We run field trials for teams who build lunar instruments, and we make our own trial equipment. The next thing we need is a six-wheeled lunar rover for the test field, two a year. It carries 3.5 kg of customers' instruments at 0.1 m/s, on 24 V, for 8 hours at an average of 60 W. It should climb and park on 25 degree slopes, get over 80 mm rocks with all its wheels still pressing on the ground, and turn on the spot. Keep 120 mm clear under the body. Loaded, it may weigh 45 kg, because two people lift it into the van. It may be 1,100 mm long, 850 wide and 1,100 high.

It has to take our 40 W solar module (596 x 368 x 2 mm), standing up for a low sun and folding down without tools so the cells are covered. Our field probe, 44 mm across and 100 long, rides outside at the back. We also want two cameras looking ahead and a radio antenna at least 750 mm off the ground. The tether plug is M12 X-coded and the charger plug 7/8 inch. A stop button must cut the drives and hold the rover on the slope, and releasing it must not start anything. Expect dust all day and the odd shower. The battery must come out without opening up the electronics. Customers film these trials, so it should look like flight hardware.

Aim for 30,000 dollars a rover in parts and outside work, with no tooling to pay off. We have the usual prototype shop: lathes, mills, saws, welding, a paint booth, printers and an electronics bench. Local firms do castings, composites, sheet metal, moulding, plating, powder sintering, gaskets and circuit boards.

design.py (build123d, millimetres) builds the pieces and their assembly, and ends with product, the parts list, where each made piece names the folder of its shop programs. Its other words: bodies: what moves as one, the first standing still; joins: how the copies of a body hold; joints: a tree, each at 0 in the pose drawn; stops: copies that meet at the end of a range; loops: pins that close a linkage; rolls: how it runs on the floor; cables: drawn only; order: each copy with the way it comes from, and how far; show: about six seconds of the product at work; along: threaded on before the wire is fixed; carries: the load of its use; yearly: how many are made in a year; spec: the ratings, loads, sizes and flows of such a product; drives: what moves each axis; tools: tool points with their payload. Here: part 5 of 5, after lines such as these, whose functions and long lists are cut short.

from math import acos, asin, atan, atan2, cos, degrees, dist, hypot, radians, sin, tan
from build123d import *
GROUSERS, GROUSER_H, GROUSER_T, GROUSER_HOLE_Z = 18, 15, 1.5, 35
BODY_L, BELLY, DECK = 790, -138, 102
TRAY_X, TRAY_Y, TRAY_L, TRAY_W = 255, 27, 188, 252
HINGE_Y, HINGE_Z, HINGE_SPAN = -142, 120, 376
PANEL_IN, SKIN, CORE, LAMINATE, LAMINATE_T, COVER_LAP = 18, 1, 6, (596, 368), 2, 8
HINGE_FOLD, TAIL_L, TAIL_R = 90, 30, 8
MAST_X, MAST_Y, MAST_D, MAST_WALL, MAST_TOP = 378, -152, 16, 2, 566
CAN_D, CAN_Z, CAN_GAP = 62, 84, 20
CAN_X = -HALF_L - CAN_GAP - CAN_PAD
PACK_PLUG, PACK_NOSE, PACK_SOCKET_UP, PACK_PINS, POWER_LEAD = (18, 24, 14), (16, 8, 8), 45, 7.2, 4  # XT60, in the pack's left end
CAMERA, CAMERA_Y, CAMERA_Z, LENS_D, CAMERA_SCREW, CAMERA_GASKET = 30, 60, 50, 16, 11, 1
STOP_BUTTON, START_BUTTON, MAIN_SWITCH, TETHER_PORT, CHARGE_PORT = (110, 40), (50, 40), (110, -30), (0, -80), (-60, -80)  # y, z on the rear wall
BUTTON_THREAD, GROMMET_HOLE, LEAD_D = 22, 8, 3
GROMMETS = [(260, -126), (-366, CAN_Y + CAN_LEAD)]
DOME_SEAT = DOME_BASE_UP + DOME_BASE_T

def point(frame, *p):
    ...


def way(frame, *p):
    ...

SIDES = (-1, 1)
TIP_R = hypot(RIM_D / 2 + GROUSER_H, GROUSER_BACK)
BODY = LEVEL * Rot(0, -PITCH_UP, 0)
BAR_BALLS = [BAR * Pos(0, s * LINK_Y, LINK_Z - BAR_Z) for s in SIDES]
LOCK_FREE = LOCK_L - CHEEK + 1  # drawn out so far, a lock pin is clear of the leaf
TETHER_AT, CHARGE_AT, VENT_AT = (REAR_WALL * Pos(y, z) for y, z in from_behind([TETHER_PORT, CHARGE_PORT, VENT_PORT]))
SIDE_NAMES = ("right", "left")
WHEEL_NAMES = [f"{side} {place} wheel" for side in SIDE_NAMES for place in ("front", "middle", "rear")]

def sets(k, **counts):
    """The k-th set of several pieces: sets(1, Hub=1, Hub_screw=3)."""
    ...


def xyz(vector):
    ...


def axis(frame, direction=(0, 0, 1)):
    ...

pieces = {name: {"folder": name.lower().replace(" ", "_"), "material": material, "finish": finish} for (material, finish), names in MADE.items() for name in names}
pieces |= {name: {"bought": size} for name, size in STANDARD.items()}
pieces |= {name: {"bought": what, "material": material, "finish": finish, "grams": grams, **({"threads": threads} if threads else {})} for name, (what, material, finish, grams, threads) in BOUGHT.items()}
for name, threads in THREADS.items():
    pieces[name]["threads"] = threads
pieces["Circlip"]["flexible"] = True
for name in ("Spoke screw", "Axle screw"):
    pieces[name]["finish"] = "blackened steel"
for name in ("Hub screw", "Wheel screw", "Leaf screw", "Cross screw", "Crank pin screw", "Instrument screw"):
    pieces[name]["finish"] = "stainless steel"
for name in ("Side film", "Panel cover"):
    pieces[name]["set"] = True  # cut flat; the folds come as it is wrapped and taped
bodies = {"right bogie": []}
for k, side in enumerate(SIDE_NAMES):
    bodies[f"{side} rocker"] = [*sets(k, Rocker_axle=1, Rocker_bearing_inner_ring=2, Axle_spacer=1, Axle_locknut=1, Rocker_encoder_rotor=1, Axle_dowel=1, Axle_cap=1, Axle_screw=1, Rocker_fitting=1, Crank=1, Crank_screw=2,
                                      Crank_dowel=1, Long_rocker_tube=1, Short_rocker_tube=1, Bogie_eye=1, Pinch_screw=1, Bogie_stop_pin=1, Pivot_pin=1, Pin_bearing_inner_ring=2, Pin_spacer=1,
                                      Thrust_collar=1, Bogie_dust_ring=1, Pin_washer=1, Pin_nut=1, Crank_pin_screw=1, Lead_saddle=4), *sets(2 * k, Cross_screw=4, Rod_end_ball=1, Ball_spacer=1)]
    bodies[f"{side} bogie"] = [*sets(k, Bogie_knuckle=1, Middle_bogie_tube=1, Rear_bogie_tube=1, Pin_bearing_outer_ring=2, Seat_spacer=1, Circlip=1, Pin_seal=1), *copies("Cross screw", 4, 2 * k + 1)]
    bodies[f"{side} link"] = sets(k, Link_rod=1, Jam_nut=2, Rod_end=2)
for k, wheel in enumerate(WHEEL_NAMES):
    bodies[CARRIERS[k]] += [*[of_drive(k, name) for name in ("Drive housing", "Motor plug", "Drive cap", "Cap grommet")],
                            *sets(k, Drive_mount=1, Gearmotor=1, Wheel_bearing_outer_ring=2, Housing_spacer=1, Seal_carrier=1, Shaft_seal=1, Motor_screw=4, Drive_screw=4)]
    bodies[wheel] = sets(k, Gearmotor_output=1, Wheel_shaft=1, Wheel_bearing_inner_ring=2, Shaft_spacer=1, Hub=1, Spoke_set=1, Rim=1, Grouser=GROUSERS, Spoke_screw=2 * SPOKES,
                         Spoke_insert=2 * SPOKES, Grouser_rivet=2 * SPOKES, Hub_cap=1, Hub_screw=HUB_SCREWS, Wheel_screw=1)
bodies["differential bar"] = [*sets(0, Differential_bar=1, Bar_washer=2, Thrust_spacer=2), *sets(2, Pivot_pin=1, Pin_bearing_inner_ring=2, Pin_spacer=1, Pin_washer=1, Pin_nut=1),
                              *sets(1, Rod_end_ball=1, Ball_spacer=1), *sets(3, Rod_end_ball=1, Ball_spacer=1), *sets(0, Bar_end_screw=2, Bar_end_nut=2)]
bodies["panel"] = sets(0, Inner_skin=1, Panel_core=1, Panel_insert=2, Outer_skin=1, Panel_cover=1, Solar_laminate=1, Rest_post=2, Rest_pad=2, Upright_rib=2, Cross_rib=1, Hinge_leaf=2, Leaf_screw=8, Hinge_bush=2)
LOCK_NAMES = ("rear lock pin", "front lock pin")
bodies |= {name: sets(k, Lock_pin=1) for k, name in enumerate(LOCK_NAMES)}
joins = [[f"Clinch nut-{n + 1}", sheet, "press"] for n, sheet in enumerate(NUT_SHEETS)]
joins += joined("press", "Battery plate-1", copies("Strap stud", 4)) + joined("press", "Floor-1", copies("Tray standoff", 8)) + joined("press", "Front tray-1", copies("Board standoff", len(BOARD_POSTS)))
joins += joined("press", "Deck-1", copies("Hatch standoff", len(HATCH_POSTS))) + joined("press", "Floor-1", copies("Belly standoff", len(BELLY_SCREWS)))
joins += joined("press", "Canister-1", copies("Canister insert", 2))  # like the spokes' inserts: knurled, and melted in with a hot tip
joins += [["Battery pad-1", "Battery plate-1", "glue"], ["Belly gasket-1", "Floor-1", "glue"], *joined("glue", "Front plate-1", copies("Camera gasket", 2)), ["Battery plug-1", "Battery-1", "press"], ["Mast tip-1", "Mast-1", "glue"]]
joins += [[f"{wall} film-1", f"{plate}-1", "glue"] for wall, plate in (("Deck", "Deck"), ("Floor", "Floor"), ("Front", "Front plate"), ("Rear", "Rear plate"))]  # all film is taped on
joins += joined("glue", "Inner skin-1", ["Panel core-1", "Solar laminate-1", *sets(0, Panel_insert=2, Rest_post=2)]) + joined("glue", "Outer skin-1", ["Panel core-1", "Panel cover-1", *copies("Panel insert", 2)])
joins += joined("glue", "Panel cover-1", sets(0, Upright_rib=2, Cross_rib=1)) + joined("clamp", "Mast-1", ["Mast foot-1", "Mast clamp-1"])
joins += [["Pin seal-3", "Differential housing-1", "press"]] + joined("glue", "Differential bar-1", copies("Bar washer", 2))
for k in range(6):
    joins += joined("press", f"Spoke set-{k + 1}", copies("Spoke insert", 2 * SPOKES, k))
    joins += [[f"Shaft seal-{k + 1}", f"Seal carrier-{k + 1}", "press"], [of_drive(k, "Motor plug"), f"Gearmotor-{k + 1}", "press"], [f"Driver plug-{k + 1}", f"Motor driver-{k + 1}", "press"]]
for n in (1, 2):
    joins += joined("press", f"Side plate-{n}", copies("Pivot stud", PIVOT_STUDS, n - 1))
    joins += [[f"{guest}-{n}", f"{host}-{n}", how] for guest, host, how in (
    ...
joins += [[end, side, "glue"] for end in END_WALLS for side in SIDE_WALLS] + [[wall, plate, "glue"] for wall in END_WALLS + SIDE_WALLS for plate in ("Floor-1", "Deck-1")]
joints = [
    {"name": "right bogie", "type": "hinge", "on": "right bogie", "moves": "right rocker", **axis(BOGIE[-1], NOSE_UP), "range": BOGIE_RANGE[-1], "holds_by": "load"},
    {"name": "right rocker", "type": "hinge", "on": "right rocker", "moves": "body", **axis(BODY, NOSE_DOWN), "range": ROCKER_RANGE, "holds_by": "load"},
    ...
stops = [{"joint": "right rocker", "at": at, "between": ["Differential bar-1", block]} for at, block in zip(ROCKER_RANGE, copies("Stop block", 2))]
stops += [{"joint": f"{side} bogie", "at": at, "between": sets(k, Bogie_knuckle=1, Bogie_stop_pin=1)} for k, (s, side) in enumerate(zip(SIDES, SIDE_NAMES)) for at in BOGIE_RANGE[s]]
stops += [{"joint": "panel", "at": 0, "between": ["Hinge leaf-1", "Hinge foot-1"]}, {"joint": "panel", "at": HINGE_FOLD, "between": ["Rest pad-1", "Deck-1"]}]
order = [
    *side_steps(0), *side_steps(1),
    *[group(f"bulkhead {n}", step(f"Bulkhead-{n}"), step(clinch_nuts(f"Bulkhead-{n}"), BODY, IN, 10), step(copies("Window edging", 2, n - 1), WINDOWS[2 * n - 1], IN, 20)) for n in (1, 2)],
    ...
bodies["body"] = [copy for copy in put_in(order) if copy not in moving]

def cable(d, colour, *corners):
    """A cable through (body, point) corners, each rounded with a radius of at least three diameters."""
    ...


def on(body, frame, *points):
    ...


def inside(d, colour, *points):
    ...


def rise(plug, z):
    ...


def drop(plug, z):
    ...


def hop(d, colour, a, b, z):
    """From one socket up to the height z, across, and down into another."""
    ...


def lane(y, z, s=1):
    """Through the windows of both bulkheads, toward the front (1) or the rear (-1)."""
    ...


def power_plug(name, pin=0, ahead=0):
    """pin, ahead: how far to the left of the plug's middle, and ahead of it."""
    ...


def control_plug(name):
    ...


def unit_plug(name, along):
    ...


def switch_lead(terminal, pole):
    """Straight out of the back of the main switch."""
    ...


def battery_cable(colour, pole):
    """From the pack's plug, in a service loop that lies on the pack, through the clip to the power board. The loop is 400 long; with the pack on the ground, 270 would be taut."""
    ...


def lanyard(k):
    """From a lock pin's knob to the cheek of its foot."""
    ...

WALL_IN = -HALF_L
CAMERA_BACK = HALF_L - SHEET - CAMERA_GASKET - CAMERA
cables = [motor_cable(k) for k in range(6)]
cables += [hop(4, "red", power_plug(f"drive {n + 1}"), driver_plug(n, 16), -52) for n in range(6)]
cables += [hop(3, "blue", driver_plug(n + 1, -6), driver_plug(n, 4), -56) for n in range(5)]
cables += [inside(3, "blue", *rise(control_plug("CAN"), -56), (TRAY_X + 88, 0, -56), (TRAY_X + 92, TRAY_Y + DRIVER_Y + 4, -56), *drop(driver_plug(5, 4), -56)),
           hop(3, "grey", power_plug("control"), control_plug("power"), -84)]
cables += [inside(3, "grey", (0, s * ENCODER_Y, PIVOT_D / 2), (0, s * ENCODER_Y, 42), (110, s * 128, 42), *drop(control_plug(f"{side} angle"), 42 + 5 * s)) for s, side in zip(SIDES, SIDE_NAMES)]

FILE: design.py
cables += [
    battery_cable("red", 1), battery_cable("black", -1),
    *[inside(POWER_LEAD, "red", *switch_lead(s, -1), (-280, 112 + 4 * s, -34), (-200, 102 + 4 * s, z), *lane(66 + 4 * s, z), *drop(power_plug("switch", ahead=3 * s), z)) for s, z in zip(SIDES, (-8, -2))],
    inside(4, "yellow", (WALL_IN + 42, *STOP_BUTTON), (-300, *STOP_BUTTON), *lane(90, 34), *drop(power_plug("stop"), 34)),
    inside(4, "green", (WALL_IN + 42, *START_BUTTON), (-300, *START_BUTTON), *lane(80, 42), *drop(power_plug("start"), 42)),
    inside(4, "red", *rise(unit_plug("Charge controller", 38), 14), *lane(56, 14), *drop(power_plug("charger", 2.5), 14)),
    inside(LEAD_D, "black", *switch_lead(-1, 1), *drop(unit_plug("Charge controller", 10), -26)),
    inside(4, "black", *rise(unit_plug("Charge controller", 46), 4), *lane(42, 4), *drop(power_plug("charger", -2.5), 4)),
    inside(4, "red", *rise(unit_plug("Computer", 54), 14), *lane(-42, 14), (250, 20, 14), (TRAY_X + 28, 68, -45), *drop(power_plug("computer"), -85)),
    inside(3, "grey", *rise(unit_plug("Computer", 40), 26), *lane(-52, 26), (250, 0, 30), *drop(control_plug("computer"), 30)),
    *[inside(4, "black", *rise(unit_plug("Computer", 12 - 7 * s), CAMERA_Z), *lane(s * 110, CAMERA_Z), (CAMERA_BACK - 45, s * 110, CAMERA_Z), (CAMERA_BACK - 20, s * CAMERA_Y, CAMERA_Z), (CAMERA_BACK, s * CAMERA_Y, CAMERA_Z)) for s in SIDES],
    hop(4, "grey", unit_plug("Computer", -10), unit_plug("Radio", -25), -45),
    inside(3, "black", *rise(unit_plug("Radio", 0), 58), *lane(-100, 58), (340, MAST_Y, 58), (340, MAST_Y, -60), (MAST_X, MAST_Y - 3, -60), (MAST_X, MAST_Y - 3, MAST_TOP - 30), (MAST_X, MAST_Y - 3, MAST_TOP - 8), (MAST_X, MAST_Y, MAST_TOP + DOME_SEAT)),
    inside(5, "grey", *rise(unit_plug("Computer", -54), -42), (-350, TETHER_PORT[0], -42), (-350, *TETHER_PORT), (WALL_IN + 14, *TETHER_PORT)),
    inside(4, "red", *rise(unit_plug("Charge controller", -46), -52), (-360, 20, -52), (-360, CHARGE_PORT[0], -52), (-360, *CHARGE_PORT), (WALL_IN + 14, *CHARGE_PORT)),
    inside(LEAD_D, "black", *rise(unit_plug("Computer", -32), 40), (*GROMMETS[1], 40), (*GROMMETS[1], DECK + 14), (CAN_X + 28, GROMMETS[1][1], CAN_Z + 39), (CAN_X, GROMMETS[1][1], CAN_Z + 39),
           (CAN_X, GROMMETS[1][1], CAN_Z + 22)),
    cable(LEAD_D, "black", *on("panel", BODY, *[(GROMMETS[0][0], y, HINGE_Z + 40) for y in (HINGE_Y - PANEL_IN + LAMINATE_T, HINGE_Y + 4)]),
          *on("body", BODY, (*GROMMETS[0], DECK + 18), (*GROMMETS[0], 64), *lane(-70, 64, -1), (-260, 130, 64), (-260, 130, -20), *switch_lead(1, 1)[::-1])),
    lanyard(0), lanyard(1)]
TETHER = point(TETHER_AT, 0, 0, 42)
cables += [{"d": 5, "finish": "#b4b4b4 rubber", "through": [["body", xyz(TETHER), xyz(way(TETHER_AT, 0, 0, 1))], ["body", xyz(TETHER + Vector(-75, 0, -70)), [-0.7, 0, -0.7]],
                                                           *[["right bogie", [TETHER.X - behind, 0, 2.5], [-1, 0, 0]] for behind in (290, 420)]]}]
RUN = 220

product = {
    "name": "Six-wheeled lunar rover",
    "yearly": 2,
    "pieces": pieces,
    "bodies": bodies,
    "joins": joins,
    "joints": joints,
    "stops": stops,
    "loops": [{"type": "ball", "between": [f"{side} link", "differential bar"], **axis(BAR_BALLS[k])} for k, side in enumerate(SIDE_NAMES)],
    # 54 degrees a second, or 0.1 m/s, is 3600 rpm, at which the 22 W motor gives 58 mN m; through 400:1 at 60 %, rated and peak ask 38 and 50
    "drives": [{"joint": wheel, "by": sets(k, Gearmotor=1, Gearmotor_output=1), "rated": 9, "peak": 12, "speed": 54, "brake": True} for k, wheel in enumerate(WHEEL_NAMES)],
    "rolls": {"along": [1, 0, 0], "wheels": [[wheel, *sets(k, Grouser=GROUSERS)] for k, wheel in enumerate(WHEEL_NAMES) if k]},
    "tools": [{"on": "Deck-1", "at": xyz(point(BODY, 0, 0, DECK)), "payload_kg": 3.5}],
    # Supply rails
    #   Battery (21 to 29.4 V), always live: pack with its own 20 A fuse, keyed plug, red and black lead to the power board
    #   Charge, 5 A: charge controller, 7.5 A fuse on the power board, onto the battery rail, so the pack charges while the rover is off; black return
    #     The controller is fed by the 12 A charge socket, and by the solar laminate through the main switch's second and third pole
    #   24 V: battery rail, 15 A fuse on the power board, first pole of the main switch and back to the board, by two red leads
    #     Main switch: "run" closes all poles; "charge" only the solar ones, so nothing else draws; "off" opens all, before the pack is unplugged
    #   24 V drives: relays K1 and K2 in series on the power board, then six 3 A fuses; each motor takes 0.9 A rated and 1.2 A peak, its brake 0.15 A
    #   12 V, 2 A: converter on the power board, for the computer, whose USB ports feed the radio, both cameras and the instrument
    #   5 V, 1 A: converter on the power board, for the controller board and both rocker encoders
    # Motors, with Hall sensors, encoders and brakes: the six motor drivers, one 12-core lead each, through the side wall and along the tubes
    # Brakes: held off by the drivers' brake outputs, so they close whenever the drives lose their supply
    # Motor drivers: one CAN line from the controller board, from driver to driver; the last one's terminator is switched in
    # Rocker encoders: the controller board's two angle inputs
    # Stop button: drops K1, K2 and the self-holding relay K3, so it cuts the drives and leaves the logic on
    # Start button: the only way to pull K3 in again. K1 then charges the drivers through 22 ohms before K2 closes; the controller reads the rail behind each
    # Antenna: coaxial lead from the radio, up inside the mast; tether: Ethernet, from the wall socket to the computer
    "cables": cables,
    "order": order,
    "show": [
        {"move": {"roll": RUN, WHEEL_NAMES[0]: degrees(RUN / TIP_R)}, "seconds": 2},
        {"move": {"right bogie": 18, "right rocker": 11, "left bogie": 12}, "seconds": 1.2},
        {"move": {"right rocker": 5, "left bogie": -8}, "seconds": 0.8},
        {"move": {"right rocker": 0, "right bogie": 0, "left bogie": 0}, "seconds": 0.8},
        {"move": dict.fromkeys(LOCK_NAMES, LOCK_FREE), "seconds": 0.3},
        {"move": {"panel": HINGE_FOLD}, "seconds": 1},
        {"move": dict.fromkeys(LOCK_NAMES, 0), "seconds": 0.3},
        {"move": dict.fromkeys(LOCK_NAMES, LOCK_FREE), "seconds": 0.3},
        {"move": {"panel": 0}, "seconds": 1},
        {"move": dict.fromkeys(LOCK_NAMES, 0), "seconds": 0.3}],
    "carries": [{"on": ["Deck-1"], "newtons": 35}],
    "spec": {"grams": 37000, "volts": 24, "watts": 60, "run_hours": 8},
}
